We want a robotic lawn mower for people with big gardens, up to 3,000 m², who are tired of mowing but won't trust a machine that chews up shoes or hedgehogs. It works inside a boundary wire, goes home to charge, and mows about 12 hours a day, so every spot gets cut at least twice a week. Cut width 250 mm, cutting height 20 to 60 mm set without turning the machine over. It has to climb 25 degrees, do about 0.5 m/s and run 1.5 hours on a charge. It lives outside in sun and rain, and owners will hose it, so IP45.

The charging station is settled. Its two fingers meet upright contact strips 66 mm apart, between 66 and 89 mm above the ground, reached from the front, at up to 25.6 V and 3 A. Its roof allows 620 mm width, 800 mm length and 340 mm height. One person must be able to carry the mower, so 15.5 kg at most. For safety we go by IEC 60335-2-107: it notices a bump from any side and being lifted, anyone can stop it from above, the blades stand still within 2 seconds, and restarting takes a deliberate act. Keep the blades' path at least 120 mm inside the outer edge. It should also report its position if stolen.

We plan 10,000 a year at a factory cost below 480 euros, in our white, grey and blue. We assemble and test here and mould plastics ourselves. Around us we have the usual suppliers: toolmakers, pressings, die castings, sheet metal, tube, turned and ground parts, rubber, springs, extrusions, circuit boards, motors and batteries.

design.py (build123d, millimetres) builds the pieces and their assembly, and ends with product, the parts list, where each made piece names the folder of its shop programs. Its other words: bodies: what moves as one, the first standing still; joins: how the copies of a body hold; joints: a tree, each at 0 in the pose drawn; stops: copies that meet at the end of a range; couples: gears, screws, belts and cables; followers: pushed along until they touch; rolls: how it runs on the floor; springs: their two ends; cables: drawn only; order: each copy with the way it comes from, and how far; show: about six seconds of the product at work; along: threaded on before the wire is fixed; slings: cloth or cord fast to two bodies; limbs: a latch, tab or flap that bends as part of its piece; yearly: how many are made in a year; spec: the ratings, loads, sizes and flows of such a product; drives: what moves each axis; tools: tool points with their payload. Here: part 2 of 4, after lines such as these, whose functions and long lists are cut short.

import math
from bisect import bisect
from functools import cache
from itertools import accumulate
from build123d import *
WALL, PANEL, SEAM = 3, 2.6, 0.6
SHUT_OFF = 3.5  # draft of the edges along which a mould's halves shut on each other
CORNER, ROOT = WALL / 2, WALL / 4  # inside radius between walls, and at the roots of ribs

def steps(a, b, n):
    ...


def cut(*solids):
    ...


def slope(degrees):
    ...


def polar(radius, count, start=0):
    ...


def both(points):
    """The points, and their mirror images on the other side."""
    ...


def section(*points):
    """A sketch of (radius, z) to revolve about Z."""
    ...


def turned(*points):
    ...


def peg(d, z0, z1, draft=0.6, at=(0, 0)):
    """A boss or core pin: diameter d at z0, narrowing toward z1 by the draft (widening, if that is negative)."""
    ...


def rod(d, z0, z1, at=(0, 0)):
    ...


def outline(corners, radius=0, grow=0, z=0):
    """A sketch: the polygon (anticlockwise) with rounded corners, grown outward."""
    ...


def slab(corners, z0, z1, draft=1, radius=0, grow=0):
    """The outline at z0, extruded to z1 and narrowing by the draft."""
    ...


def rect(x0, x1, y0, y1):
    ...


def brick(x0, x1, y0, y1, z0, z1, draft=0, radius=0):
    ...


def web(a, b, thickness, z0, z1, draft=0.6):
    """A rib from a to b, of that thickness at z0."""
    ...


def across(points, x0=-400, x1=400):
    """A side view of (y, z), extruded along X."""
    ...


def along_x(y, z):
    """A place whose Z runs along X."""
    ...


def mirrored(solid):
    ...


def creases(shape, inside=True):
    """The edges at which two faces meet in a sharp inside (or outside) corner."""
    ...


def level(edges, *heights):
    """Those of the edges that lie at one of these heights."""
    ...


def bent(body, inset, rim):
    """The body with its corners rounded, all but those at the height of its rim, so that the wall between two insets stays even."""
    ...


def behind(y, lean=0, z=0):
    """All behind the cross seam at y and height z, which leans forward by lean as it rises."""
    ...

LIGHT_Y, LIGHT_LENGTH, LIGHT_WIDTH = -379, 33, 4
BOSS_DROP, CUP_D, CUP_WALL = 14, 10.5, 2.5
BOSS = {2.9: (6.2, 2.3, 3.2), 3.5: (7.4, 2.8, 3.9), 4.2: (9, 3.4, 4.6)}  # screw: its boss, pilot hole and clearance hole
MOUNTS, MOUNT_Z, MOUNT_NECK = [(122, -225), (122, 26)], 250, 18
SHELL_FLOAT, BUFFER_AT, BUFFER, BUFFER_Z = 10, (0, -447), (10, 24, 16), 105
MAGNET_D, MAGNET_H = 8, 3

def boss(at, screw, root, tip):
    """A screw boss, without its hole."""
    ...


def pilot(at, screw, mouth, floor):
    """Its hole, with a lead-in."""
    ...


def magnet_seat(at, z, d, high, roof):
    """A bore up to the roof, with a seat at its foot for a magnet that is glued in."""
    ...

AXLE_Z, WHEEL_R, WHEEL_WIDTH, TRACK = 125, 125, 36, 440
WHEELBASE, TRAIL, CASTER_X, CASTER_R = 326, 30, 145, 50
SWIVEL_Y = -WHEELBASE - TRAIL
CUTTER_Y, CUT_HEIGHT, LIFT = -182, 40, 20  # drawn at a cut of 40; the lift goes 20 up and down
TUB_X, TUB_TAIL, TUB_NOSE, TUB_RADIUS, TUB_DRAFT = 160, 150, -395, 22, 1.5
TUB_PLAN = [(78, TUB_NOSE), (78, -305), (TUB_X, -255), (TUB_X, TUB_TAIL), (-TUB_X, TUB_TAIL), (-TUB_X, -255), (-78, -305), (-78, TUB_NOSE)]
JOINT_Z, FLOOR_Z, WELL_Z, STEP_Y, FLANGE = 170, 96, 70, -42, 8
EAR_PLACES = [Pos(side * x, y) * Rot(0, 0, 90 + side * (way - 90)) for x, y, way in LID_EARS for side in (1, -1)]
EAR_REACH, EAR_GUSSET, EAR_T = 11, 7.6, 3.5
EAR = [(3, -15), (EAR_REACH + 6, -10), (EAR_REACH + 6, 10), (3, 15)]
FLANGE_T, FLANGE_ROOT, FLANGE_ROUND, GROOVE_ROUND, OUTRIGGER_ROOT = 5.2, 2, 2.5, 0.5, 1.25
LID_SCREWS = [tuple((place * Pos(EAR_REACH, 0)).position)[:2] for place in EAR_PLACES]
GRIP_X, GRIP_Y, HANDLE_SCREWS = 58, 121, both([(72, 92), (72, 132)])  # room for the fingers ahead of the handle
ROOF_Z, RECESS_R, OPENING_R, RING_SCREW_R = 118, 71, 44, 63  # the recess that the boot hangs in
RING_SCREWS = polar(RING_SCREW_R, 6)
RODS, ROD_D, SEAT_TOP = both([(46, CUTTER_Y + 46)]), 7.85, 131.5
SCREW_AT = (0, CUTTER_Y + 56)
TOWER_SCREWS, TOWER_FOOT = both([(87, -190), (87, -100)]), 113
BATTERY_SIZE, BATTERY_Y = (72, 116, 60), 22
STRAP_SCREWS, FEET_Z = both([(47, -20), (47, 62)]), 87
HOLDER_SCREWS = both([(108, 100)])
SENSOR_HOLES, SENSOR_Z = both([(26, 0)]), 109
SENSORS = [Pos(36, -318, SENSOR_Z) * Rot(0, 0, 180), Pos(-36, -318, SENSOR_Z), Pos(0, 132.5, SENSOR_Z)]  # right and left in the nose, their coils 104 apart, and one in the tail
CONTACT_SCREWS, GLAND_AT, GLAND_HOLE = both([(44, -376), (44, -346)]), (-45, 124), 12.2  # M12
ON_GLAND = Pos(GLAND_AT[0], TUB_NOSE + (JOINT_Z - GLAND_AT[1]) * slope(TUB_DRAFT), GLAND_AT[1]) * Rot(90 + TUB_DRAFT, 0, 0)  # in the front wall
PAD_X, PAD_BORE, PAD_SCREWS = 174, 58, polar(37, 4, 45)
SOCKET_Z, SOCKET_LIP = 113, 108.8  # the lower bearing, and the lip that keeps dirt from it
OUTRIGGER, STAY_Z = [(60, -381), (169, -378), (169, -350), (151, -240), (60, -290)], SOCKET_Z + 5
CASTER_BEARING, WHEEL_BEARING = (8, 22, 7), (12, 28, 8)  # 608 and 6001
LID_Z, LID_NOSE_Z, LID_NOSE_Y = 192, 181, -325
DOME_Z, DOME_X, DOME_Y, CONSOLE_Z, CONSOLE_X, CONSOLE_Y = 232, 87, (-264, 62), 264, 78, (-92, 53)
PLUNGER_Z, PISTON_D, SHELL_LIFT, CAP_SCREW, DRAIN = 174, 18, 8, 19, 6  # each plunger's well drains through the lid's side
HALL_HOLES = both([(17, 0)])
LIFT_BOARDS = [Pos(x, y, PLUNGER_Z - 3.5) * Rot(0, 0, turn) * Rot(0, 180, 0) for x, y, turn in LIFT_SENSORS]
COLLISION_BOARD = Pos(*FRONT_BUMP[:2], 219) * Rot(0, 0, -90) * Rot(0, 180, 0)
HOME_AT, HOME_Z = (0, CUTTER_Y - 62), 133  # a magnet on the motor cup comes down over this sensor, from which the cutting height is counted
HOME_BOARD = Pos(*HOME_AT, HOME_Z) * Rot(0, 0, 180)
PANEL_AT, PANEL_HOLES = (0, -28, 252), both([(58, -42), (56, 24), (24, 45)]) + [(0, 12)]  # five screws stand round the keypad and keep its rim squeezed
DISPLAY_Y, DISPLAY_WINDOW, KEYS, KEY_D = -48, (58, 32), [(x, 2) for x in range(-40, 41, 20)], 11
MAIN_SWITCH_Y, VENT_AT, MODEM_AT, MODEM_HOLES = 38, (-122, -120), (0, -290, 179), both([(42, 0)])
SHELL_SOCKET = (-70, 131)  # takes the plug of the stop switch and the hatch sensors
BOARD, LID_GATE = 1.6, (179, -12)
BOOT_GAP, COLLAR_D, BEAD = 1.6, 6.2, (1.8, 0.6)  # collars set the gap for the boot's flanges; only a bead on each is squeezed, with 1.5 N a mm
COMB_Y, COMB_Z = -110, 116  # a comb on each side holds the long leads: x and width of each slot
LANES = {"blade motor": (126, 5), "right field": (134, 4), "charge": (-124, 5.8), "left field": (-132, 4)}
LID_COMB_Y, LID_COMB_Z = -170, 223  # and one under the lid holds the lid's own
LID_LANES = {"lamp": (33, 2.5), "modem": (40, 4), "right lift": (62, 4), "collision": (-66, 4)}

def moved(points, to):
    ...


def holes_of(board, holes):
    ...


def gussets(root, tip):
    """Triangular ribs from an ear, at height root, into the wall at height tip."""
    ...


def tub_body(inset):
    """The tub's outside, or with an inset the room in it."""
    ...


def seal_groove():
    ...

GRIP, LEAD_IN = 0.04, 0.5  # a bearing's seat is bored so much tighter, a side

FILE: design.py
def caster_bore():
    """Seats for two 608 bearings, with a shoulder above the lower and under the upper one."""
    r, width = CASTER_BEARING[1] / 2, CASTER_BEARING[2]
    return turned((0, SOCKET_LIP - 1), (r + 0.4, SOCKET_LIP - 1), (r + 0.3, SOCKET_Z), (r - GRIP, SOCKET_Z + LEAD_IN), (r - GRIP, SOCKET_Z + width), (9.5, SOCKET_Z + width),
                  (9.95, JOINT_Z - width), (r - GRIP, JOINT_Z - width), (r - GRIP, JOINT_Z - LEAD_IN), (r + 0.4, JOINT_Z), (r + 0.4, JOINT_Z + 1), (0, JOINT_Z + 1))


def motor_pad():
    """The seat for a wheel drive on the right wall, and its bores."""
    ring = peg(PAD_BORE + 8.2, PAD_X, TUB_X - 3, -0.6).fuse(*(boss(p, 4.2, TUB_X - 3, PAD_X) for p in PAD_SCREWS))
    r = PAD_BORE / 2
    bore = turned((0, TUB_X - 8), (r - 0.1, TUB_X - 8), (r + 0.1, PAD_X - 1.5), (r + 2.6, PAD_X - 1.5), (r + 2.6, PAD_X + 1), (0, PAD_X + 1))
    place = along_x(0, AXLE_Z)
    return place * ring, [place * s for s in (bore, *(pilot(p, 4.2, PAD_X, PAD_X - 14) for p in PAD_SCREWS))]


def outrigger():
    """The right caster's socket in its box, which is open below."""
    box = slab(OUTRIGGER, JOINT_Z, JOINT_Z - 28, 1, 10).cut(slab(OUTRIGGER, JOINT_Z - WALL, JOINT_Z - 29, -0.6, 10, -3.3))
    box = box.fuse(peg(28.6, JOINT_Z, SOCKET_LIP, 0.55, (CASTER_X, SWIVEL_Y)))
    return box.fillet(FLANGE_ROOT, creases(box))


def make_tub(drilled=True):
    floor, well, roof = FLOOR_Z + WALL, WELL_Z + WALL, ROOF_Z + WALL
    socket, (pad, pad_bores), box = (CASTER_X, SWIVEL_Y), motor_pad(), outrigger()
    sensors, ring = [p for board in SENSORS for p in holes_of(board, SENSOR_HOLES)], moved(RING_SCREWS, (0, CUTTER_Y))
    lid_bosses = [place * boss((EAR_REACH, 0), 4.2, JOINT_Z - 1, JOINT_Z - 14) for place in EAR_PLACES]
    ears = EAR_PLACES[:-2]  # the last two screws stand in the outriggers
    roots = lambda part: [e for e in creases(part) if not level([e], STAY_Z)]
    with BuildPart() as tub:
        add(tub_body(0))
        add(Solid.make_loft([outline(TUB_PLAN, TUB_RADIUS, grow, JOINT_Z - drop).outer_wire() for grow, drop in ((FLANGE, 0), (FLANGE - 0.1, FLANGE_T), (-1, FLANGE_T + 0.6))], ruled=True))
        fillet(creases(tub.part), FLANGE_ROOT)
        fillet(level(creases(tub.part, False), JOINT_Z - FLANGE_T), FLANGE_ROUND)
        # Ears, caster outriggers and motor pads, outside the seal
        add([box, mirrored(box), *lid_bosses[-2:]])
        fillet(creases(tub.part), OUTRIGGER_ROOT)
        add([place * slab(EAR, JOINT_Z, JOINT_Z - EAR_T, 1, 3) for place in ears])
        fillet(creases(tub.part), CORNER)
        stays = [web(socket, end, 3, JOINT_Z - 1, STAY_Z) for end in ((72, SWIVEL_Y), (88, -290), (138, -262))]
        add([*stays, *map(mirrored, stays), pad, mirrored(pad)])
        fillet(roots(tub.part), ROOT)
        cut(tub_body(WALL))
        # Floor ribs, the battery's stops and the combs
        ribs = [web((x, -262), (x, STEP_Y - 6), 2.2, floor - 1, floor + 10) for x in (112, -112)] + [web((x, STEP_Y + 1), (x, y), 2.2, well - 1, well + 8) for x, y in both([(132, TUB_TAIL - 4), (72, 92)])]
        ribs += [web((-x, y), (x, y), 2.2, floor - 1, floor + 10) for x, y in ((96, -280), (TUB_X - 3.5, -70))]
        ribs += [web((-30, BATTERY_Y + BATTERY_SIZE[1] / 2 + 1.5), (30, BATTERY_Y + BATTERY_SIZE[1] / 2 + 1.5), 2.4, well - 1, well + 12)]
        ribs += [web((x, STEP_Y + 1), (x, BATTERY_Y - BATTERY_SIZE[1] / 2 - 0.3), 2.4, well - 1, FLOOR_Z - 3) for x in (20, -20)]
        comb = web((118, COMB_Y), (TUB_X - 3.5, COMB_Y), 2.6, floor - 1, COMB_Z + 6)
        add([*ribs, comb, mirrored(comb)])
        fillet(roots(tub.part), ROOT)
        # Bosses
        standing = [(TOWER_SCREWS, 4.2, floor, TOWER_FOOT), (STRAP_SCREWS + HOLDER_SCREWS, 4.2, well, FEET_Z), (sensors, 2.9, floor, SENSOR_Z), (holes_of(HOME_BOARD, HALL_HOLES), 2.9, roof, HOME_Z)]
        blind = [(p, FLOOR_Z) for p in CONTACT_SCREWS] + [(p, WELL_Z) for p in HANDLE_SCREWS]
        bosses = [boss(p, screw, root - 1, tip) for points, screw, root, tip in standing for p in points] + [boss(p, 3.5, roof - 1, roof + 10) for p in ring]
        bosses += [boss(p, 4.2, z + WALL - 1, z + WALL + 14) for p, z in blind]
        add([*bosses, *(peg(ROD_D + 5.5, SEAT_TOP, roof - 1, -0.6, p) for p in RODS), peg(11, SEAT_TOP, roof - 1, -0.6, SCREW_AT)])
        # The ears' bosses and gussets, and the collars for the boot
        braces = [*gussets(JOINT_Z - 3, JOINT_Z - 28), web((-2, 0), (EAR_REACH - 3, 0), 2.2, JOINT_Z - 1, JOINT_Z - 12)]
        add([*lid_bosses[:-2], *(place * s for place in ears for s in braces), *(peg(COLLAR_D, ROOF_Z + 1, ROOF_Z - BOOT_GAP, 1, p) for p in ring)])
        # Groove, bores, holes and the combs' slots
        cut(seal_groove(), *pad_bores, *map(mirrored, pad_bores), rod(2 * OPENING_R, ROOF_Z - 1, roof + 1, (0, CUTTER_Y)),
            *(Pos(*p) * caster_bore() for p in both([socket])), *(pilot(p, 4.2, JOINT_Z, JOINT_Z - 15) for p in LID_SCREWS))
        cut(*(pilot(p, screw, tip, root) for points, screw, root, tip in standing for p in points),
            *(pilot(p, 3.5, ROOF_Z - BOOT_GAP, roof + 7.5) for p in ring), *(pilot(p, 4.2, z, z + WALL + 11.5) for p, z in blind),
            *(socket_hole(p, ROD_D - 0.08, SEAT_TOP, roof) for p in RODS), rod(SCREW_FOOT + 0.25, SEAT_TOP + 1, roof, SCREW_AT),
            *(brick(x - wide / 2, x + wide / 2, COMB_Y - 3, COMB_Y + 3, COMB_Z - 3, COMB_Z + 8, -0.6) for x, wide in LANES.values()))
        if drilled:
            cut(ON_GLAND * rod(GLAND_HOLE, -WALL - 1, 1))
    return tub.part


HANDLE_X, HANDLE_Y, HANDLE_BAR, HANDLE_DEPTH = (62, 82), (82, 180), 22, 20


def handle_body(*levels):
    """The handle's outline, through levels of (grown by, depth under the tub)."""
    (x0, x1), (y0, y1), y = HANDLE_X, HANDLE_Y, HANDLE_Y[1] - HANDLE_BAR
    plan = [(x0, y0), (x1, y0), (x1, y1), (-x1, y1), (-x1, y0), (-x0, y0), (-x0, y), (x0, y)]
    return Solid.make_loft([outline(plan, 8, grow, WELL_Z - drop).outer_wire() for grow, drop in levels], ruled=True)


def handle_room():
    return handle_body((-4.2, WALL), (-3.3, 4.2), (-3, HANDLE_DEPTH + 1))


def make_handle():
    """A channel, open below. It carries the mower by its frame, and is the stop for a bump on the tail."""
    front, rear = HANDLE_Y[1] - HANDLE_BAR + 1.5, HANDLE_Y[1] - 1.5
    with BuildPart() as handle:
        add(handle_body((-3.3, 0), (-1.3, 1.1), (-0.3, 4), (0, HANDLE_DEPTH)))
        cut(handle_room())
        add([web((x, front), (x, rear), 2, WELL_Z - 2.5, WELL_Z - HANDLE_DEPTH + 2) for x in steps(-50, 50, 4)])
        cut(*(rod(BOSS[4.2][2], WELL_Z - 4, WELL_Z + 1, p) for p in HANDLE_SCREWS))
    return handle.part


def socket_hole(at, d, mouth, floor):
    """A plain seat with a lead-in."""
    r, way = d / 2, math.copysign(1, floor - mouth)
    return Pos(*at[:2]) * turned((0, mouth - way), (r + 0.4, mouth - way), (r + 0.4, mouth), (r, mouth + 0.5 * way), (r, floor), (0, floor))


def socket_slot(at, d, longer, mouth, floor):
    """The same, longer along X."""
    way = math.copysign(1, floor - mouth)
    plan = moved(rect(-(d + longer) / 2, (d + longer) / 2, -d / 2, d / 2), at)
    return Solid.make_loft([outline(plan, d / 2 - 0.3, grow, z).outer_wire() for grow, z in ((0.4, mouth - way), (0.4, mouth), (0, mouth + 0.5 * way), (0, floor))], ruled=True)


@cache
def lid_body(inset):
    """The lid's outside, or with an inset the room under it."""
    base = slab(TUB_PLAN, JOINT_Z - inset, LID_Z - inset, 3, TUB_RADIUS, -inset)
    base = base.cut(across([(-500, LID_NOSE_Z - inset), (LID_NOSE_Y - 8 + inset / 2, LID_NOSE_Z - inset), (LID_NOSE_Y + 12 + inset / 2, LID_NOSE_Z + 22 - inset), (-500, 250)]))
    hood = slab(rect(-DOME_X, DOME_X, *DOME_Y), LID_Z - 5 - inset, DOME_Z - inset, 3, 16, -inset)
    console = slab(rect(-CONSOLE_X, CONSOLE_X, *CONSOLE_Y), DOME_Z - 5 - inset, CONSOLE_Z - inset, 3, 12, -inset)
    return bent(base.fuse(hood, console), inset, JOINT_Z - inset)


def drained_well(x, y):
    """A plunger's well, and its drain through the lid's side."""
    well = peg(PISTON_D + 0.5, PLUNGER_Z, LID_Z + 1, -0.5, (x, y)).fuse(brick(x, math.copysign(TUB_X + 3, x), y - DRAIN / 2, y + DRAIN / 2, PLUNGER_Z, LID_Z + 1, -0.6))
    return well.fillet(GROOVE_ROUND, level(well.edges(), PLUNGER_Z))


def make_lid():
    ceiling, console = LID_Z - WALL, CONSOLE_Z - WALL
    caps = [(x, y + way * CAP_SCREW) for x, y in both(MOUNTS) for way in (1, -1)]
    hanging = [(holes_of(board, HALL_HOLES), root, board.position.Z) for board, root in ((COLLISION_BOARD, DOME_Z - WALL), *((b, ceiling) for b in LIFT_BOARDS))]
    hanging += [(moved(PANEL_HOLES, PANEL_AT), console, PANEL_AT[2]), (moved(MODEM_HOLES, MODEM_AT), ceiling, MODEM_AT[2])]
    wide, high = DISPLAY_WINDOW
    with BuildPart() as lid:
        add(lid_body(0))
        add(slab(TUB_PLAN, JOINT_Z, JOINT_Z + EAR_T, 1.5, TUB_RADIUS, FLANGE))
        add([place * slab(EAR, JOINT_Z, JOINT_Z + EAR_T, 1.5, 3) for place in EAR_PLACES])
        add(brick(TUB_X, LID_GATE[0], LID_GATE[1] - 6, LID_GATE[1] + 6, JOINT_Z, JOINT_Z + EAR_T, 0.6))  # gate tab
        fillet(creases(lid.part), CORNER)
        add([place * s for place in EAR_PLACES for s in gussets(JOINT_Z + 3, LID_NOSE_Z - 1.5 if place.position.Y < LID_NOSE_Y else LID_Z - 4)])
        add(brick(-wide / 2 - 9, wide / 2 + 9, DISPLAY_Y - high / 2 - 9, DISPLAY_Y + high / 2 + 9, CONSOLE_Z - 1, CONSOLE_Z + 2, 5, 6))
        fillet(creases(lid.part), ROOT)
        cut(lid_body(WALL))
        # Wells for the shell mounts with their drains, and ribs between them
        wells = [peg(PISTON_D + 6, PLUNGER_Z - WALL, ceiling + 1, -0.6, p) for p in both(MOUNTS)]
        wells += [brick(x, math.copysign(TUB_X - 2.5, x), y - DRAIN / 2 - 2.5, y + DRAIN / 2 + 2.5, PLUNGER_Z - WALL, ceiling + 1, -0.6) for x, y in both(MOUNTS)]
        ribs = [web((side * (DOME_X + 3), y), (side * (TUB_X - 3), y), 2.2, ceiling + 1, ceiling - 8) for side in (1, -1) for y in (-165, -75, 0)]
        comb = web((-DOME_X + 4, LID_COMB_Y), (DOME_X - 4, LID_COMB_Y), 2.2, DOME_Z - WALL + 1, LID_COMB_Z - 5)
        add([*wells, *ribs, comb, *(boss(p, 3.5, ceiling + 1, LID_Z - 14) for p in caps), *(boss(p, 2.9, root + 1, tip) for points, root, tip in hanging for p in points)])
        fillet(creases(lid.part), ROOT)
        cut(*(drained_well(*p) for p in both(MOUNTS)), *(rod(BOSS[4.2][2], JOINT_Z - 1, JOINT_Z + 5, p) for p in LID_SCREWS),
            *(pilot(p, 2.9, tip, root) for points, root, tip in hanging for p in points), *(pilot(p, 3.5, LID_Z, LID_Z - 11.5) for p in caps),
            *(brick(x - slot / 2, x + slot / 2, LID_COMB_Y - 3, LID_COMB_Y + 3, LID_COMB_Z + 3, LID_COMB_Z - 7, -0.6) for x, slot in LID_LANES.values()),
            brick(-wide / 2 - 6.2, wide / 2 + 6.2, DISPLAY_Y - high / 2 - 6.2, DISPLAY_Y + high / 2 + 6.2, CONSOLE_Z, CONSOLE_Z + 3, -2, 3.2))
        # Display, keys, main switch (19 x 13 panel cut-out), the shell's socket (M16), vent (M12) and lamp (5)
        cut(brick(-wide / 2, wide / 2, DISPLAY_Y - high / 2, DISPLAY_Y + high / 2, console - 1, CONSOLE_Z + 1, 0, 2), *(rod(KEY_D + 0.6, console - 1, CONSOLE_Z + 1, p) for p in KEYS))
        cut(brick(-9.6, 9.6, MAIN_SWITCH_Y - 6.45, MAIN_SWITCH_Y + 6.45, console - 1, CONSOLE_Z + 1), rod(16.2, ceiling - 1, LID_Z + 1, SHELL_SOCKET))
        cut(rod(12.2, ceiling - 1, LID_Z + 1, VENT_AT), rod(5.1, LID_NOSE_Z - WALL - 1, LID_NOSE_Z + 1, (0, LIGHT_Y)))
    return lid.part


def make_display_window():
    wide, high = DISPLAY_WINDOW
    with BuildPart() as window:
        with BuildSketch():
            RectangleRounded(wide + 12, high + 12, 3)
        extrude(amount=2)
    return window.part


KEY_SWITCH, KEYPAD_BEAD = 5, 0.7  # height of the key switches; the rim is so much too high at top and foot, and is squeezed by an eighth


def make_keypad():
    high, mat = CONSOLE_Z - WALL - PANEL_AT[2], 1.5
    with BuildPart() as keypad:
        add(brick(-51, 51, -10.5, 10.5, -KEYPAD_BEAD, high, 2, 4))
        add(brick(-50.6, 50.6, -10.1, 10.1, high, high + KEYPAD_BEAD, 12, 3.6).cut(brick(-49.2, 49.2, -8.7, 8.7, high, high + 2, -12, 2.2)))
        cut(brick(-49, 49, -8.5, 8.5, -1.6, high - mat, 2, 2))
        with Locations([(x, 0) for x, _ in KEYS]):
            add(turned((0, KEY_SWITCH + 0.3), (2, KEY_SWITCH + 0.3), (2.3, high - 1), (KEY_D / 2, high - 1), (KEY_D / 2 - 0.2, high + WALL + 1), (KEY_D / 2 - 1.2, high + WALL + 2), (0, high + WALL + 2)))
    return keypad.part


# Shell mounts: a rubber post on a sprung plunger
PISTON_H, STEM_D, STEM_TOP, CAP_TOP, MOUNT_SPRING_D = 6, 9, 208, 203, 16


def make_plunger():
    r, stem, length = PISTON_D / 2, STEM_D / 2, STEM_TOP - PLUNGER_Z
    seat = MAGNET_D / 2 + 0.05
    with BuildPart() as plunger:
        revolve(section((seat, 0), (r - 0.5, 0), (r, 0.5), (r - 0.06, PISTON_H), (stem + 0.15, PISTON_H), (stem - 0.12, length), (1.8, length), (1.44, length - 0.5),
                        (1.33, length - 11), (2, length - 11), (2.3, MAGNET_H), (seat, MAGNET_H)), Axis.Z)
    return plunger.part


def make_mount_cap():
    high, stop = CAP_TOP - LID_Z, PLUNGER_Z + PISTON_H + SHELL_LIFT - LID_Z
    with BuildPart() as cap:
        add(brick(-12.5, 12.5, -CAP_SCREW - 6, CAP_SCREW + 6, 0, 3, 2, 11))
        add(peg(22.4, 0, high, 2))
        cut(peg(17.6, -1, high - 2.5, 2))
        add(peg(12.8, stop, high - 1, -0.6))
        cut(peg(STEM_D + 0.5, high + 1, stop - 1, -0.5), *(rod(BOSS[3.5][2], -1, 4, (0, y)) for y in (CAP_SCREW, -CAP_SCREW)))
    return cap.part


POST_FLOOR, POST_BARB, POST_BUSH = 3, 1.5, (9, 1, 5.5, 2.5)  # the bush squeezes the floor by a sixth: flange and sleeve, across and high
POST_D, POST_WASHER = 19.6, (4.3, 20, 1.2)  # the washer bears the post's wall and sheds rain from the stem
POST_Z = STEM_TOP + POST_WASHER[2]


def make_mount_post():
    """The shell snaps onto its cone, and is pulled off one corner at a time."""
    seat, r, neck, hole = MOUNT_Z - POST_Z, POST_D / 2, MOUNT_NECK / 2, POST_BUSH[2] / 2
    with BuildPart() as post:
        revolve(section((hole, 0), (r, 0), (r, seat - 4), (r + 2, seat - 2), (r + 2, seat), (neck, seat), (neck, seat + CUP_WALL), (neck + POST_BARB, seat + CUP_WALL),
                        (neck + POST_BARB, seat + CUP_WALL + 1.5), (neck - 1.8, seat + 10.5), (5.1, seat + 10.5), (4.6, POST_FLOOR), (hole, POST_FLOOR)), Axis.Z)
    return post.part


BATTERY_PAD, PAD_GAP = (60, 80, 3), 2  # self-adhesive foam, squeezed by a third
STRAP_X, STRAP_Y, STRAP_ROOF = BATTERY_SIZE[0] / 2 + 0.3, (STRAP_SCREWS[0][1] - 9, STRAP_SCREWS[2][1] + 9), WELL_Z + WALL + BATTERY_SIZE[2] + PAD_GAP


def make_battery_pad():
    with BuildPart() as pad:
        with BuildSketch():
            RectangleRounded(*BATTERY_PAD[:2], 4)
        extrude(amount=BATTERY_PAD[2])
    return pad.part


def strap_room():
    room = brick(-STRAP_X, STRAP_X, STRAP_Y[0] - 9, STRAP_Y[1] + 9, STRAP_ROOF, FEET_Z - 1, -0.6)
    return room.fillet(CORNER, level(room.edges(), STRAP_ROOF).filter_by(Axis.Y))


def strap_span():
    """What lies between the strap's open ends, which lean."""
    return behind(STRAP_Y[0], -SHUT_OFF, FEET_Z).cut(behind(STRAP_Y[1], SHUT_OFF, FEET_Z))


def make_battery_strap():
    x, (y0, y1), top_z = STRAP_X, STRAP_Y, STRAP_ROOF
    with BuildPart() as strap:
        add(brick(-x - WALL, x + WALL, y0, y1, top_z + WALL, FEET_Z, -0.6) & strap_span())
        fillet(level(strap.edges(), top_z + WALL).filter_by(Axis.Y), CORNER + WALL)
        add(brick(-x - 18, x + 18, y0 + 2, y1 - 2, FEET_Z + WALL, FEET_Z, -1, 5))
        fillet(creases(strap.part), CORNER)
        add([web((3 - x, y), (x - 3, y), 2, top_z, top_z + WALL + 5) for y in steps(y0 + 8, y1 - 8, 3)] + [web((s, y0 + 8), (s, y1 - 8), 2, top_z, top_z + WALL + 5) for s in (18, -18)])
        fillet(creases(strap.part), ROOT)
        cut(strap_room())
        cut(*(rod(BOSS[4.2][2], FEET_Z - 1, FEET_Z + 4, p) for p in STRAP_SCREWS))
    return strap.part


MAIN_SIZE, MAIN_AT, HOLDER_DEPTH, HOLDER_FOOT, HOLDER_FOOT_X, HOLDER_RIM = (190, 96), (0, 106, 130), 10.5, 3, 100, 2.4
MAIN_HOLES = [(x, y) for x in (-90, -30, 30, 90) for y in (-43, 43)] + [(-60, 5), (0, 5), (60, 5)]
ON_MAIN = Pos(*MAIN_AT) * Rot(90, 0, 0)  # the board stands across the rear wall, its parts facing forward


def make_board_holder():
    """In the board's frame: z = 0 is the board's back, y is up."""
    x, y, back = HOLDER_SCREWS[0][0] + 10, MAIN_SIZE[1] / 2 + 4, -HOLDER_DEPTH
    foot, reach = FEET_Z - MAIN_AT[2], MAIN_AT[1] - HOLDER_SCREWS[0][1]
    floor, rim, tip, draft = back + 2.5, back + 8, reach + 8, 0.55
    seat = foot + HOLDER_FOOT + (reach - floor) * slope(draft)
    side = [(HOLDER_FOOT_X - HOLDER_RIM, HOLDER_RIM - y), (HOLDER_FOOT_X - HOLDER_RIM, seat), (x - HOLDER_RIM, seat), (x - HOLDER_RIM, y - HOLDER_RIM)]
    with BuildPart() as holder:
        add(brick(-x, x, -y, y, back, tip, draft, 4))
        cut(slab(side + [(-u, v) for u, v in side[::-1]], floor, tip + 1, -draft, 2))
        fillet(creases(holder.part), HOLDER_RIM / 2)
        # The rim stays tall only at the feet and their gussets
        cut(across([(foot + 5, tip), (foot + 41, rim), (y + 1, rim), (y + 1, tip + 1), (foot + 5, tip + 1)]), brick(-HOLDER_FOOT_X - 1, HOLDER_FOOT_X + 1, -y - 1, 0, rim, tip + 1, -1))
        cut(*(brick(way * HOLDER_FOOT_X, way * (x + 1), -y - 1, foot, back - 1, tip + 1) for way in (1, -1)))
        add([boss(p, 2.9, back + 1, 0) for p in MAIN_HOLES])
        fillet(level(creases(holder.part), floor), ROOT)
        cut(*(pilot(p, 2.9, 0, back + 2) for p in MAIN_HOLES))
        cut(*(Pos(p[0], 0, reach) * Rot(-90, 0, 0) * rod(BOSS[4.2][2], foot - 1, foot + 5) for p in HOLDER_SCREWS))
    return holder.part


# Charging contacts: they show in the slot
CONTACT_X, CONTACT_Y, CONTACT_Z, CONTACT_T, CONTACT_WIDTH, CONTACT_BEND = 33, -476, (66, 89), 0.6, 6.6, 1.2
CONTACT_LENGTH, CONTACT_TAB, CONTACT_HOLE = 36, (18, 30, 14), (10, 24)  # tab: from, to, reach; hole: out, back
SHELF_UNDER = FLOOR_Z - WALL
TAB_SCREWS = [(x + way * CONTACT_HOLE[0], CONTACT_Y + CONTACT_HOLE[1]) for x in (CONTACT_X, -CONTACT_X) for way in (1, -1)]
LUG_SCREWS, LUG_T = [TAB_SCREWS[0], TAB_SCREWS[3]], 0.6  # the outer screws also hold the leads' ring terminals
LEAD_HOLES = both([(44, CONTACT_Y + 43)])


def make_contact():
    """Its origin is on the front face, at the height of the holder's underside."""
    (z0, z1), t, r, half = (z - SHELF_UNDER for z in CONTACT_Z), CONTACT_T, CONTACT_BEND, CONTACT_WIDTH / 2
    with BuildPart() as contact:
        with BuildSketch(Plane.XY.offset(z0)):
            add(outline(rect(-half, half, 0, CONTACT_LENGTH + 10), r + t))
            add(outline(rect(-half + t, half - t, t, CONTACT_LENGTH + 20), r), mode=Mode.SUBTRACT)
            add(outline(rect(-10, 10, CONTACT_LENGTH, 80)), mode=Mode.SUBTRACT)
        extrude(amount=z1 - z0)
        with BuildSketch(Plane.XZ.offset(-CONTACT_TAB[0])):
            add(outline(rect(half - t, 40, -40, 0), r + t))
            add(outline(rect(half, 50, -50, -t), r), mode=Mode.SUBTRACT)
            add(outline(rect(0, CONTACT_TAB[2], z1, 5)), mode=Mode.INTERSECT)
            mirror(about=Plane.YZ)
        extrude(amount=CONTACT_TAB[0] - CONTACT_TAB[1])
        cut(*(rod(BOSS[2.9][2], -1, 1, p) for p in both([CONTACT_HOLE])))
    return contact.part


def make_contact_holder():
    x, back, screen = 56, CONTACT_SCREWS[2][1] + 9, CONTACT_Y + 52
    with BuildPart() as holder:
        add(brick(-x, x, CONTACT_Y - 1, back, FLOOR_Z, SHELF_UNDER, 2, 8))
        add([web((-x + 2, screen), (x - 2, screen), 2.6, FLOOR_Z - 1, 62)] + [web((s, CONTACT_Y + 40), (s, back - 6), 2.6, FLOOR_Z - 1, 62).cut(across([(screen + 4, 61), (back, 61), (back, 90)])) for s in (x - 2.5, 2.5 - x)])
        add([web((s, CONTACT_Y + CONTACT_T + 0.5), (s, screen), 4.2, FLOOR_Z - 1, CONTACT_Z[0] + 1) for s in (CONTACT_X, -CONTACT_X)])
        add([boss(p, 2.9, FLOOR_Z - 1, FLOOR_Z + 9) for p in TAB_SCREWS])
        # The buffer's post on its pedestal, and the ribs that take its push
        post, top_z = BUFFER[0] + 0.3, BUFFER_Z + BUFFER[2]
        add([peg(BUFFER[1] + 2, FLOOR_Z - 1, BUFFER_Z, 1.5, BUFFER_AT), *(web((s, BUFFER_AT[1] - 10), (s, back - 6), 2.6, FLOOR_Z - 1, 80) for s in (12.5, -12.5))])
        fillet(creases(holder.part), ROOT)
        cut(peg(BUFFER[1] - 4, SHELF_UNDER - 1, BUFFER_Z - 3.5, 1.5, BUFFER_AT))
        fillet(creases(holder.part), CORNER)
        add(peg(post, BUFFER_Z - 1, top_z, 0.52, BUFFER_AT))
        cut(*(pilot(p, 2.9, SHELF_UNDER, FLOOR_Z + 7) for p in TAB_SCREWS), *(rod(BOSS[4.2][2], SHELF_UNDER - 1, FLOOR_Z + 1, p) for p in CONTACT_SCREWS))
        cut(pilot(BUFFER_AT, 4.2, top_z, BUFFER_Z - 1.5), *(brick(x - 4, x + 4, y - 6, y + 6, SHELF_UNDER - 1, FLOOR_Z + 1, 1, 3) for x, y in LEAD_HOLES))
    return holder.part


# ---------------------------------------------------------------- Wheel drive, along its own Z, which is the distance from the middle
GEAR_FACE, GEAR_SCREWS, GEAR_RATIO, GEAR_LENGTH, MOTOR_LENGTH = 155, polar(21, 4), 77, 44, 60
BEARING_AT, CARRIER_END, SHAFT_SEAL = (169, 187), 204, (16, 28, 7)
SHAFT_START, COLLAR, HUB_LENGTH, HUB_FLATS, SHAFT_END = 156, (195, 205), 18, 9, 237
OUTPUT_D, OUTPUT_BORE, GEAR_FLATS, FLATS_END = 20, 12.2, 8, 166.8  # the gear's hollow output drives the shaft by two flats
HUB_END = COLLAR[1] + HUB_LENGTH
SPIGOT, PILOT_D, FLATS_PLAY = (27.99, 3), 28.02, 0.08  # the gear's spigot runs 0.03 true in a pilot that is bored with the bearing's seat; play a side
INNER_SPACER = (12.1, 16, BEARING_AT[1] - BEARING_AT[0] - WHEEL_BEARING[2])  # backs the outer bearing's inner ring as the shaft is pressed in
GEAR_GASKET, GASKET_HOLE = (31.8, 52.2, 1), 4.1  # seals the screws between gear and carrier
RIM_R, TYRE_R, LUGS, SPOKES = 116, 120, 20, 10


def make_motor_carrier():
    r, seat, floor = PAD_BORE / 2 - 0.3, WHEEL_BEARING[1] / 2, GEAR_FACE + 3.5
    inner, outer = BEARING_AT[0] + WHEEL_BEARING[2], BEARING_AT[1]
    with BuildPart() as carrier:
        add(brick(-33, 33, -33, 33, PAD_X, PAD_X + 3.5, 1.5, 7))
        add(peg(2 * r, PAD_X + 1, GEAR_FACE))
        cut(peg(2 * r - 6.4, floor, PAD_X + 4, -0.6))
        add(peg(2 * seat + 6.2, floor - 1, CARRIER_END, 0.52))
        add([web(a, b, 2, floor - 1, PAD_X + 3) for a, b in zip(polar(seat + 1, 4, 45), polar(r - 1.5, 4, 45))])
        revolve(section((0, GEAR_FACE - 1), (seat + 0.45, GEAR_FACE - 1), (seat + 0.45, GEAR_FACE), (PILOT_D / 2, GEAR_FACE + LEAD_IN), (PILOT_D / 2, BEARING_AT[0] - 1),
                        (seat - GRIP, BEARING_AT[0] - 1), (seat - GRIP, inner), (seat - 1.5, inner),
                        (seat - 1.35, outer), (seat - GRIP, outer), (seat - GRIP, CARRIER_END - LEAD_IN), (seat + 0.5, CARRIER_END), (0, CARRIER_END)), Axis.Z, mode=Mode.SUBTRACT)
        cut(*(rod(4.5, GEAR_FACE - 1, floor + 1, p) for p in GEAR_SCREWS), *(rod(BOSS[4.2][2], PAD_X - 1, PAD_X + 4, p) for p in PAD_SCREWS))
        revolve(gasket_seat(GEAR_GASKET, GEAR_FACE), Axis.Z, mode=Mode.SUBTRACT)
    return carrier.part


def gasket_seat(sizes, z):
    """A sketch of the recess that squeezes a flat gasket by a fifth."""
    return groove(sizes[0] - 0.6, 0.8 * sizes[2], z, sizes[1] / 2 + 0.4)


def flat_gasket(sizes, screws):
    bore, outside, thickness = sizes
    with BuildPart() as gasket:
        with BuildSketch():
            Circle(outside / 2)
            Circle(bore / 2, mode=Mode.SUBTRACT)
            with Locations(screws):
                Circle(GASKET_HOLE / 2, mode=Mode.SUBTRACT)
        extrude(amount=thickness)
    return gasket.part


def make_gear_gasket():
    return flat_gasket(GEAR_GASKET, GEAR_SCREWS)


CIRCLIP_GROOVE, SHAFT_SEAT = (11.5, 1.3), 12.01  # DIN 471 for a 12 shaft; k5 for the bearings
WHEEL_SHAFT = [(5.5, SHAFT_START), (SHAFT_SEAT / 2, SHAFT_START + 0.5), (SHAFT_SEAT / 2, COLLAR[0]), (7.5, COLLAR[0]), (8, COLLAR[0] + 0.5), (8, COLLAR[1]), (5.95, COLLAR[1]),
               (5.95, HUB_END - 1), (5.45, HUB_END - 0.5), (4, HUB_END - 0.5), (4, SHAFT_END - 1), (3, SHAFT_END)]
WHEEL_RELIEF = (6.2, 2)


def groove(d, width, z, to=12):
    return section((d / 2, z), (to, z), (to, z + width), (d / 2, z + width))


def make_wheel_shaft():
    with BuildPart() as shaft:
        revolve(section((0, SHAFT_START), *WHEEL_SHAFT, (0, SHAFT_END)), Axis.Z)
        revolve(groove(*CIRCLIP_GROOVE, BEARING_AT[0] - CIRCLIP_GROOVE[1]), Axis.Z, mode=Mode.SUBTRACT)
        revolve(groove(*WHEEL_RELIEF, HUB_END - 0.5), Axis.Z, mode=Mode.SUBTRACT)
        cut(*(brick(-9, 9, side * (HUB_FLATS / 2 - 0.04), side * 9, COLLAR[1], HUB_END) for side in (1, -1)))
        cut(*(brick(-9, 9, side * (GEAR_FLATS / 2 - FLATS_PLAY), side * 9, SHAFT_START - 1, FLATS_END) for side in (1, -1)))
    return shaft.part


def make_rear_wheel():
    """About its middle plane."""
    half, start, end = WHEEL_WIDTH / 2, COLLAR[1] - TRACK / 2, HUB_END - TRACK / 2
    with BuildPart() as wheel:
        revolve(section((0, start), (9.2, start), (9.5, -1.5), (RIM_R - 3.4, -1.5), (RIM_R - 3, -half), (RIM_R - 0.3, -half), (RIM_R, 0), (RIM_R - 0.3, half), (RIM_R - 3, half),
                        (RIM_R - 3.4, 1.5), (18.5, 1.5), (18.2, half - 2), (16, half - 2), (15.7, 1.5), (10, 1.5), (9.9, end), (0, end)), Axis.Z)
        fillet(creases(wheel.part).sort_by(SortBy.RADIUS)[-2:], CORNER)
        with PolarLocations(0, SPOKES):
            add(web((17.5, 0), (RIM_R - 2, 0), 2.2, 1, half - 3))
            add(web((8.5, 0), (RIM_R - 2, 0), 2.2, -1, start + 2))
        fillet(creases(wheel.part), ROOT)
        cut(peg(12.05, start - 1, end + 1, 0) & brick(-9, 9, -HUB_FLATS / 2, HUB_FLATS / 2, start - 1, end + 1))
    return wheel.part


def make_tyre():
    half = WHEEL_WIDTH / 2
    with BuildPart() as tyre:
        revolve(section((RIM_R - 0.3, -half), (TYRE_R - 0.6, -half), (TYRE_R, 0), (TYRE_R - 0.6, half), (RIM_R - 0.3, half), (RIM_R, 0)), Axis.Z)
        for side in (1, -1):  # two staggered rows of lugs
            with PolarLocations(0, LUGS, start_angle=90 / LUGS * (1 - side)):
                add(slab([(TYRE_R - 2, -5), (WHEEL_R, -2.5), (WHEEL_R, 2.5), (TYRE_R - 2, 5)], 0, side * half, 0.8))
    return tyre.part


# ---------------------------------------------------------------- Casters, about the swivel axis
FORK_T, FORK_BEND, FORK_INSIDE, FORK_TOP, CASTER_WIDTH, SPACER = 2.5, 2.5, 36.4, 108, 30, 3
FORK_SIDE = [(-14, FORK_TOP), (-14, FORK_TOP - 16), (TRAIL - 11, CASTER_R - 11), (TRAIL + 11, CASTER_R - 11), (TRAIL + 11, CASTER_R + 11), (26, FORK_TOP - 16), (26, FORK_TOP)]
FORK_ROUND = 8
CLIP_GROOVE = (7, 1.1)  # DIN 6799 for an 8 shaft
SPINDLE_D = 7.98  # slides in its bearings, so that a caster comes off with one clip
SPINDLE = [(2.3, FORK_TOP - 11), (3, FORK_TOP - 10.3), (3, FORK_TOP), (6, FORK_TOP), (6, SOCKET_Z), (SPINDLE_D / 2, SOCKET_Z), (SPINDLE_D / 2, JOINT_Z + 2.5), (3.5, JOINT_Z + 3)]
AXLE_HEAD, AXLE_D = (12, 2.5), 7.95
AXLE_GRIP = FORK_INSIDE + 2 * FORK_T + 0.4


def make_caster_fork():
    half, top_z = FORK_INSIDE / 2, FORK_TOP
    with BuildPart() as fork:
        with BuildSketch(Plane.XZ):
            add(outline(rect(-half - FORK_T, half + FORK_T, 0, top_z), FORK_BEND + FORK_T))
            add(outline(rect(-half, half, -10, top_z - FORK_T), FORK_BEND), mode=Mode.SUBTRACT)
        extrude(amount=60, both=True)
        with BuildSketch(Plane.YZ) as side:
            Polygon(*FORK_SIDE, align=None)
            fillet([v for v in side.vertices() if v.Y < top_z - 1], FORK_ROUND)
            with Locations((TRAIL, CASTER_R)):
                Circle(4.05, mode=Mode.SUBTRACT)
        extrude(amount=30, both=True, mode=Mode.INTERSECT)
        cut(rod(6.2, top_z - 5, top_z + 1))
    return fork.part


def make_caster_spindle():
    with BuildPart() as spindle:
        revolve(section((0, SPINDLE[0][1]), *SPINDLE, (0, SPINDLE[-1][1])), Axis.Z)
        revolve(groove(*CLIP_GROOVE, JOINT_Z), Axis.Z, mode=Mode.SUBTRACT)
    return spindle.part


AXLE_PROFILE = [(0, -AXLE_HEAD[1]), (AXLE_HEAD[0] / 2 - 0.6, -AXLE_HEAD[1]), (AXLE_HEAD[0] / 2, 0.6 - AXLE_HEAD[1]), (AXLE_HEAD[0] / 2, 0), (AXLE_D / 2, 0),
                (AXLE_D / 2, AXLE_GRIP + 2.8), (AXLE_D / 2 - 0.5, AXLE_GRIP + 3.3), (0, AXLE_GRIP + 3.3)]

def make_caster_axle():
    with BuildPart() as axle:
        revolve(section(*AXLE_PROFILE), Axis.Z)
        revolve(groove(*CLIP_GROOVE, AXLE_GRIP), Axis.Z, mode=Mode.SUBTRACT)
    return axle.part


def make_caster_wheel():
    half, seat, width = CASTER_WIDTH / 2, CASTER_BEARING[1] / 2, CASTER_BEARING[2]
    with BuildPart() as wheel:
        with BuildSketch(Plane.XZ):
            with BuildLine():
                Polyline((CASTER_R - 2, half), (CASTER_R - 3.9, half), (CASTER_R - 4.1, 1.5), (seat + 3.2, 1.5), (seat + 3, half), (seat + 0.4, half), (seat - GRIP, half - LEAD_IN),
                         (seat - GRIP, half - width), (9.95, half - width), (9.8, 0), (CASTER_R, 0))
                RadiusArc((CASTER_R, 0), (CASTER_R - 2, half), -70)
            make_face()
        revolve(axis=Axis.Z)
        with PolarLocations(0, 6):
            add(web((seat + 2, 0), (CASTER_R - 3, 0), 2, 1, half - 2))
        mirror(about=Plane.XY)
    return wheel.part


# ---------------------------------------------------------------- Cutting unit, about the disc's axis, as it stands for a cut of 40
CUP_Z, CUP_TOP, CUP_R, BAR_X, BUSH_Z = 72, 182, 40, 55, SEAT_TOP + LIFT + 0.5
BUSH_D, HOME_MAGNET_Z = 8, HOME_Z + LIFT + 9  # both bushes are reamed in one jig; 30 long and 10 from the screw's line, they would jam at a friction of 1.5
SHIELD_SCREWS, BLADE_MOTOR_SCREWS, BLADE_MOTOR = polar(33.6, 6), polar(18, 4), (54, 50)
SPINDLE_SEAL, MOTOR_GASKET, BOOT_FOLDS, BOOT_R = (10, 18, 5), (18, 50, 1), 3, (45, 55.5)
SHIELD_R, SHIELD_Z = 135, CUP_Z - BOOT_GAP - 2.5
TOWER_Z, TOWER_X, TOWER_Y = 212, 75, (-202, -76)
ROD_PLAY, ROD_SLOT = 0.1, 1.2  # the right rod places the tower; the left one's seat is a slot, so much longer toward it, and only keeps the tower from turning
SCREW_FOOT, SCREW_JOURNAL, SCREW_FLAT = 5, 6, 2.3
NUT_SCREWS, NUT_FLANGE, NUT_BODY = both([(10.5, 0)]), (29, 3), (13, 14)
MODULE, PINION_TEETH, GEAR_TEETH, GEAR_WIDTH, GEAR_Z, LEAD = 1, 20, 40, 6, TOWER_Z + WALL + 0.6, 1.25
GEAR_HUB, GEAR_LIP, SCREW_SHOULDER = 8, (23, 1.5), TOWER_Z - 0.6  # the gear's lip lies over the pinion and keeps it on its shaft
LIFT_MOTOR_AT, LIFT_MOTOR, LIFT_MOTOR_SCREWS = (0, SCREW_AT[1] + MODULE * (PINION_TEETH + GEAR_TEETH) / 2), (25, 58), both([(8.5, 0)])
PIVOT_R, BLADE_SIZE, BLADE_EYE, BLADE_BEVEL = 99, (35, 18, 0.6), (9.3, 6.3), 20  # the blades' corners sweep a circle of 250
DISC_R, DISC_Z, DISC_SEAT, HUB_SCREWS, HUB_TOP = 108, CUT_HEIGHT + 1.5, 52, polar(16, 3, 60), 66
SHAFT_TIP = DISC_SEAT - 2.5
here = lambda p: (p[0], p[1] - CUTTER_Y)


def make_motor_cup():
    floor, rods, nut, home = CUP_Z + WALL, [here(p) for p in RODS], here(SCREW_AT), here(HOME_AT)
    bore, seat, deep = 7.05, SPINDLE_SEAL[1] / 2, CUP_Z - SPINDLE_SEAL[2]
    with BuildPart() as cup:
        add(peg(2 * CUP_R, CUP_Z, CUP_TOP, -0.8))
        add([brick(-BAR_X, BAR_X, 12, rods[0][1] + 10, CUP_TOP, CUP_TOP - 3.5, 1.5, 9), brick(-17, 17, 0, nut[1] + 12, CUP_TOP, CUP_TOP - 3.5, 1.5, 9)])
        add([brick(-8, 8, home[1] - 8, 0, CUP_TOP, CUP_TOP - 3, 1.5, 7), peg(MAGNET_D + 2.6, HOME_MAGNET_Z, CUP_TOP - 1, -0.5, home)])
        fillet([e for e in creases(cup.part) if e.center().Y < 0], CORNER)
        add(web((0, 0), (0, home[1] + 4.5), 2.2, CUP_TOP - 1, CUP_TOP - 12))
        add([peg(BUSH_D + 6, CUP_TOP - 1, BUSH_Z, 0.6, p) for p in rods] + [boss(p, 2.9, CUP_TOP - 1, CUP_TOP - 9) for p in moved(NUT_SCREWS, nut)])
        add([web((0, 0), p, 2.4, CUP_TOP - 1, BUSH_Z + 2) for p in rods] + [web((x, 30), (x, nut[1] - 2), 2.2, CUP_TOP - 1, CUP_TOP - 8) for x, _ in NUT_SCREWS])
        add(peg(2 * seat + 5, CUP_Z + 1, deep, 1))
        fillet(creases(cup.part), ROOT)
        cut(peg(2 * (CUP_R - WALL), floor, CUP_TOP + 1, -0.8))
        fillet(level(creases(cup.part), floor), CORNER)
        add([s for p in SHIELD_SCREWS for s in (boss(p, 3.5, floor - 1, floor + 9), peg(COLLAR_D, CUP_Z + 1, CUP_Z - BOOT_GAP, 1, p))])
        cut(magnet_seat(home, HOME_MAGNET_Z, MAGNET_D, MAGNET_H, CUP_TOP - 3.2))
        revolve(gasket_seat(MOTOR_GASKET, floor - 0.8 * MOTOR_GASKET[2]), Axis.Z, mode=Mode.SUBTRACT)
        revolve(section((0, deep - 1), (seat, deep - 1), (seat, CUP_Z), (bore, CUP_Z), (bore, floor + 1), (0, floor + 1)), Axis.Z, mode=Mode.SUBTRACT)
        cut(*(pilot(p, 3.5, CUP_Z - BOOT_GAP, floor + 6.8) for p in SHIELD_SCREWS), *(rod(4.5, CUP_Z - 1, floor + 1, p) for p in BLADE_MOTOR_SCREWS))
        cut(*(rod(BUSH_D, BUSH_Z - 1, CUP_TOP + 1, p) for p in rods))
        cut(rod(NUT_BODY[0] + 0.3, CUP_TOP - 5, CUP_TOP + 1, nut), *(pilot(p, 2.9, CUP_TOP, CUP_TOP - 10) for p in moved(NUT_SCREWS, nut)))
    return cup.part


def make_motor_gasket():
    return flat_gasket(MOTOR_GASKET, BLADE_MOTOR_SCREWS)


def tower_room():
    """The room in the tower, and the way for the lift's cable."""
    x, (y0, y1) = TOWER_X - WALL, TOWER_Y
    room = brick(-x, x, y0 - 12, y1 - WALL, TOWER_Z, TOWER_FOOT - 1, -1.5, 7)
    return room.fillet(CORNER, level(room.edges(), TOWER_Z)), brick(-9, 9, y1 - 8, y1 + 8, TOWER_FOOT - 1, TOWER_FOOT + 24, 5)


def tower_span():
    """What lies behind the tower's open front, which leans."""
    return behind(TOWER_Y[0], -SHUT_OFF, TOWER_FOOT)


def make_lift_tower():
    """In the frame's place."""
    x, (y0, y1), top_z, stop = TOWER_X, TOWER_Y, TOWER_Z + WALL, CUP_TOP + LIFT + 0.5
    room, cable_way = tower_room()
    with BuildPart() as tower:
        add(brick(-x, x, y0 - 20, y1, top_z, TOWER_FOOT, -1.5, 10))
        fillet(level(tower.edges(), top_z), CORNER + WALL)
        add(brick(-x - 19, x + 19, y0 - 20, y1 - 14, TOWER_FOOT + WALL, TOWER_FOOT, -1, 6))
        add(tower_span(), mode=Mode.INTERSECT)
        fillet(creases(tower.part), CORNER)
        cut(room)
        add([peg(ROD_D + 5.5, stop, TOWER_Z + 1, -0.6, p) for p in RODS] + [web((-x + 2, RODS[0][1]), (x - 2, RODS[0][1]), 2.2, TOWER_Z + 1, TOWER_Z - 5)])
        fillet(creases(tower.part), ROOT)
        cut(cable_way, socket_hole(RODS[0], ROD_D + ROD_PLAY, stop, TOWER_Z), socket_slot(RODS[1], ROD_D + ROD_PLAY, ROD_SLOT, stop, TOWER_Z))
        cut(rod(SCREW_JOURNAL + 0.2, TOWER_Z - 1, top_z + 1, SCREW_AT), rod(7.2, TOWER_Z - 1, top_z + 1, LIFT_MOTOR_AT))
        cut(*(rod(BOSS[4.2][2], TOWER_FOOT - 1, TOWER_FOOT + 4, p) for p in TOWER_SCREWS))
        with Locations([(*p, top_z) for p in moved(LIFT_MOTOR_SCREWS, LIFT_MOTOR_AT)]):
            CounterSinkHole(1.7, 3.4, WALL + 0.5, 90)
    return tower.part


ROD_LENGTH = TOWER_Z - ROOF_Z - WALL - 0.5


def make_guide_rod():
    with BuildPart() as guide:
        Cylinder(ROD_D / 2, ROD_LENGTH, align=(Align.CENTER, Align.CENTER, Align.MIN))
        chamfer(guide.edges().filter_by(GeomType.CIRCLE), 0.5)
    return guide.part


SCREW_TOP, SCREW_GROOVE = GEAR_Z + GEAR_HUB + 3, (5, 0.9)
LEAD_SCREW = [(SCREW_FOOT / 2 - 0.5, SEAT_TOP - 8), (SCREW_FOOT / 2, SEAT_TOP - 7.5), (SCREW_FOOT / 2, SEAT_TOP), (3.2, SEAT_TOP), (4, SEAT_TOP + 0.8), (4, SCREW_SHOULDER),
              (SCREW_JOURNAL / 2, SCREW_SHOULDER), (SCREW_JOURNAL / 2, SCREW_TOP - 0.5), (SCREW_JOURNAL / 2 - 0.5, SCREW_TOP)]


def make_lead_screw():
    with BuildPart() as screw:
        revolve(section((0, LEAD_SCREW[0][1]), *LEAD_SCREW, (0, SCREW_TOP)), Axis.Z)  # M8
        revolve(groove(*SCREW_GROOVE, GEAR_Z + GEAR_HUB), Axis.Z, mode=Mode.SUBTRACT)
        cut(brick(-5, 5, SCREW_FLAT, 5, GEAR_Z, SCREW_TOP + 1))
    return screw.part


def make_lift_nut():
    (flange, thick), (body, length) = NUT_FLANGE, NUT_BODY
    with BuildPart() as nut:
        add(brick(-flange / 2, flange / 2, -9, 9, 0, thick, 1.5, 8))
        add(peg(body, 0, -length))
        cut(rod(8, -length - 1, thick + 1), *(rod(BOSS[2.9][2], -1, thick + 1, p) for p in NUT_SCREWS))  # M8
    return nut.part


def gear_outline(teeth, backlash=0.15):
    """A sketch of involute teeth, 20 degrees, with a tooth on +X."""
    pitch = MODULE * teeth / 2
    base, tip, root = pitch * math.cos(math.radians(20)), pitch + MODULE, pitch - 1.25 * MODULE
    involute = lambda r: math.tan(a := math.acos(min(base / r, 1))) - a
    half = lambda r: (math.pi * MODULE / 2 - backlash) / (2 * pitch) + involute(pitch) - involute(r)
    at = lambda r, a: Vector(r * math.cos(a), r * math.sin(a))
    radii, edges = (root, pitch - 0.1 * MODULE, tip), []
    for k in range(teeth):
        mid, following = 2 * math.pi * k / teeth, 2 * math.pi * (k + 1) / teeth
        up, down = [at(r, mid - half(r)) for r in radii], [at(r, mid + half(r)) for r in radii[::-1]]
        edges += [Edge.make_three_point_arc(*up), Edge.make_line(up[-1], down[0]), Edge.make_three_point_arc(*down), Edge.make_line(down[-1], at(root, following - half(root)))]
    return Face(Wire(edges))


def d_hole(d, flat, z0, z1):
    return rod(d, z0, z1).cut(brick(-d, d, flat, d, z0 - 1, z1 + 1))


def spur_gear(teeth, bore, flat, high=GEAR_WIDTH, lip=None):
    rim = MODULE * teeth / 2 - 1.25 * MODULE - 2.2
    with BuildPart() as gear:
        extrude(gear_outline(teeth), high, dir=(0, 0, 1))
        if lip:
            add(rod(2 * lip[0], high - lip[1], high))
        revolve(section((bore / 2 + 2.4, 2.5), (rim, 2.5), (rim + 0.1, high), (bore / 2 + 2.3, high)), Axis.Z, mode=Mode.SUBTRACT)
        cut(d_hole(bore, flat, -1, high + 1))
    return gear.part


def make_lift_gear():
    return spur_gear(GEAR_TEETH, SCREW_JOURNAL + 0.05, SCREW_FLAT + 0.03, GEAR_HUB, GEAR_LIP)


def make_lift_pinion():
    return spur_gear(PINION_TEETH, 3.97, 1.49)  # on the gearmotor's 4 mm D shaft


BOOT_FOOT, BOOT_HEAD = (CUP_Z - BOOT_GAP, CUP_Z), (ROOF_Z - BOOT_GAP, ROOF_Z)  # its flanges, from and to
FOOT_BEAD_R, HEAD_BEAD_R = 38.4, 58.2  # each lies on the dry side of its screws


def make_boot():
    (inner, outer), (f0, f1), (h0, h1) = BOOT_R, BOOT_FOOT, BOOT_HEAD
    zs = steps(CUP_Z + 3, ROOF_Z - 5, 2 * BOOT_FOLDS - 1)
    folds = lambda r0, r1: [((r0, r1)[k % 2], z + flat) for k, z in enumerate(zs) for flat in (-0.3, 0.3)]
    bead = lambda r, z: [(r + BEAD[0] / 2, z), (r + BEAD[0] / 4, z + BEAD[1]), (r - BEAD[0] / 4, z + BEAD[1]), (r - BEAD[0] / 2, z)]
    with BuildPart() as boot:
        revolve(section((28, f0), (inner, f0), *folds(inner, outer), (outer - 1.5, h0), (RECESS_R - 2, h0), (RECESS_R - 2, h1), *bead(HEAD_BEAD_R, h1), (outer - 3.5, h1),
                        *folds(inner - 2.4, outer - 2.4)[::-1], (inner - 2.4, f1), *bead(FOOT_BEAD_R, f1), (28, f1)), Axis.Z)
        cut(*(rod(COLLAR_D + 0.1, f0 - 1, f1 + 1, p) for p in SHIELD_SCREWS), *(rod(COLLAR_D + 0.1, h0 - 1, h1 + 1, p) for p in RING_SCREWS))
    return boot.part


RING_T = 3.5


def make_boot_ring():
    inner, outer, z = BOOT_R[1] + 1, RECESS_R - 1.5, ROOF_Z - BOOT_GAP
    with BuildPart() as ring:
        revolve(section((inner, z), (outer, z), (outer - 0.1, z - RING_T - 4), (outer - 2, z - RING_T - 4), (outer - 2.1, z - RING_T), (inner + 0.1, z - RING_T)), Axis.Z)
        cut(*(rod(BOSS[3.5][2], z - 5, z + 1, p) for p in RING_SCREWS))
    return ring.part


SHIELD_UNDER = [(25, SHIELD_Z), (104, SHIELD_Z), (SHIELD_R - 3.5, CUT_HEIGHT + 12), (SHIELD_R - 2.5, CUT_HEIGHT + 5)]


def make_shield():
    with BuildPart() as shield:
        revolve(section(*SHIELD_UNDER, (SHIELD_R, CUT_HEIGHT + 5), (SHIELD_R - 1.2, CUT_HEIGHT + 13.4), (104.8, SHIELD_Z + 2.5), (25, SHIELD_Z + 2.5)), Axis.Z)
        rim = creases(shield.part, False).filter_by(lambda e: e.radius > SHIELD_UNDER[1][0] and e.center().Z > SHIELD_UNDER[-1][1] + 1)
        fillet(rim, CORNER + 2.5)
        fillet(creases(shield.part), CORNER)
        revolve(section((FOOT_BEAD_R - 0.4, SHIELD_Z + 1), (FOOT_BEAD_R - 0.3, SHIELD_Z - 5), (FOOT_BEAD_R + 1.5, SHIELD_Z - 5), (FOOT_BEAD_R + 1.6, SHIELD_Z + 1)), Axis.Z)  # backs the boot's bead
        with PolarLocations(0, 12, start_angle=0):
            add(web((FOOT_BEAD_R + 0.5, 0), (108, 0), 1.8, SHIELD_Z + 1, SHIELD_Z - 4).cut(turned((104.4, SHIELD_Z + 1.2), (120, SHIELD_Z - 8), (120, SHIELD_Z + 5), (104.4, SHIELD_Z + 5))))
        fillet(creases(shield.part), ROOT)
        cut(*(rod(BOSS[3.5][2], SHIELD_Z - 1, SHIELD_Z + 4, p) for p in SHIELD_SCREWS))
    return shield.part


INSERT = (6.4, 7.6, 8, 1)  # knurl and flange, across and long. It goes in from above and stands 0.1 proud below, so the blade screw's shoulder seats on brass
INSERT_HOLE, INSERT_PILOT, KNURL_DEPTH = 6, 1.5, 0.3  # the insert's plain end finds the hole, and its hot knurl melts into the wall
DISC_UNDER = [(7.05, DISC_SEAT - WALL), (30, DISC_SEAT - WALL), (66, DISC_Z), (DISC_R, DISC_Z)]


def make_disc():
    with BuildPart() as disc:
        revolve(section(*DISC_UNDER, (DISC_R - 0.2, DISC_Z + 7), (DISC_R - 2.4, DISC_Z + 7), (DISC_R - 2.6, DISC_Z + WALL), (66.3, DISC_Z + WALL), (30.3, DISC_SEAT), (7.05, DISC_SEAT)), Axis.Z)
        add([peg(13.6, DISC_Z + INSERT[1] - 0.1, DISC_Z + 1, -1, p) for p in polar(PIVOT_R, 3)])
        with PolarLocations(0, 6, start_angle=30):  # fan ribs that spread the clippings
            add(web((34, 0), (DISC_R - 1.5, 0), 2.2, DISC_Z + 1, DISC_SEAT + 3).cut(turned((0, DISC_SEAT - 1.5), (30, DISC_SEAT - 1.5), (66, DISC_Z + 1.5), (66, 0), (0, 0))))
        cut(*(rod(INSERT_HOLE, DISC_Z - 1, DISC_Z + 9, p) for p in polar(PIVOT_R, 3)), *(rod(4.5, DISC_SEAT - 5, DISC_SEAT + 1, p) for p in HUB_SCREWS))
    return disc.part


HUB_FLANGE, HUB_BODY, HUB_SPIGOT, SET_SCREW_Z = (42, 6), 22, 14, 62
DISC_HUB = [(HUB_SPIGOT / 2 - 0.4, DISC_SEAT - WALL), (HUB_SPIGOT / 2, DISC_SEAT - WALL + 0.4), (HUB_SPIGOT / 2, DISC_SEAT), (HUB_FLANGE[0] / 2, DISC_SEAT),
            (HUB_FLANGE[0] / 2, DISC_SEAT + HUB_FLANGE[1]), (HUB_BODY / 2, DISC_SEAT + HUB_FLANGE[1]), (HUB_BODY / 2, HUB_TOP - 0.4), (HUB_BODY / 2 - 0.4, HUB_TOP)]


def make_disc_hub():
    with BuildPart() as hub:
        revolve(section((4, DISC_HUB[0][1]), *DISC_HUB, (4, HUB_TOP)), Axis.Z)
        cut(*(rod(4, DISC_SEAT - 1, HUB_TOP, p) for p in HUB_SCREWS), along_x(0, SET_SCREW_Z) * rod(4, 0, HUB_BODY))  # M4
    return hub.part


def make_blade():
    """About its pivot; both long edges cut."""
    (length, width, t), (heel, eye) = BLADE_SIZE, BLADE_EYE
    land = (t - 0.1) / slope(BLADE_BEVEL)
    with BuildPart() as blade:
        with BuildSketch():
            with Locations((length / 2 - heel, 0)):
                RectangleRounded(length, width, 1)
            Circle(eye / 2, mode=Mode.SUBTRACT)
        extrude(amount=t)
        cut(*(across([(side * width / 2, 0.1), (side * (width / 2 - 2 * land), 2 * t - 0.1), (side * width / 2, 2 * t)], -50, 50) for side in (1, -1)))
    return blade.part


SHOULDER, BLADE_HEAD, BLADE_SHANK = (6, 1.4), (10.5, 2.8), 8
RELIEF = (3.1, 1.5)  # down to the thread's root, so that the shoulder seats on the insert


def blade_screw_profile(shank):
    (shoulder, rise), (head, high) = SHOULDER, BLADE_HEAD
    return [(0, -high), (head / 2 - 1, -high), (head / 2, 1 - high), (head / 2, 0), (shoulder / 2, 0), (shoulder / 2, rise), (shank / 2, rise),
            (shank / 2, rise + BLADE_SHANK - 0.5), (shank / 2 - 0.5, rise + BLADE_SHANK), (0, rise + BLADE_SHANK)]


def make_blade_screw():
    with BuildPart() as screw:
        revolve(section(*blade_screw_profile(4)), Axis.Z)  # M4
        revolve(groove(*RELIEF, SHOULDER[1]), Axis.Z, mode=Mode.SUBTRACT)
        with BuildSketch(Plane.XY.offset(-BLADE_HEAD[1])):
            RegularPolygon(1.5, 6, major_radius=False)  # for a 3 mm key
        extrude(amount=2, mode=Mode.SUBTRACT)
    return screw.part


# ---------------------------------------------------------------- Bare boards
PANEL_SIZE, SENSOR_SIZE, HALL_SIZE = rect(-63, 63, -47, 50), rect(-31, 31, -12, 12), rect(-22, 22, -8, 24)
MAIN_OUTLINE = rect(-MAIN_SIZE[0] / 2, MAIN_SIZE[0] / 2, -MAIN_SIZE[1] / 2, MAIN_SIZE[1] / 2)

# Sockets, in each board's own frame
MAIN_PLUGS = {"lid": (-62, 38), "battery": (-13, 36), "main switch": (13, 36), "lift": (54, 39), "rear field": (-87, 26), "front fields": (-87, 12), "charge": (-74, 22),
              "left wheel": (-74, -28), "blade motor": (78, 0), "right wheel": (74, -28)}
PANEL_PLUGS = {"main board": (-36, 11), "shell": (-36, -14), "left lift": (-56, -24), "collision": (-40, -26), "lamp": (22, -26), "modem": (35, -26), "right lift": (50, -26)}
SENSOR_PLUG, HALL_PLUG = (14, 6), (0, 17)


def bare_board(corners, holes):
    with BuildPart() as board:
        extrude(outline(corners), BOARD, dir=(0, 0, 1))
        cut(*(rod(3.2, -1, 3, p) for p in holes))
    return board.part


def make_main_board():
    return bare_board(MAIN_OUTLINE, MAIN_HOLES)
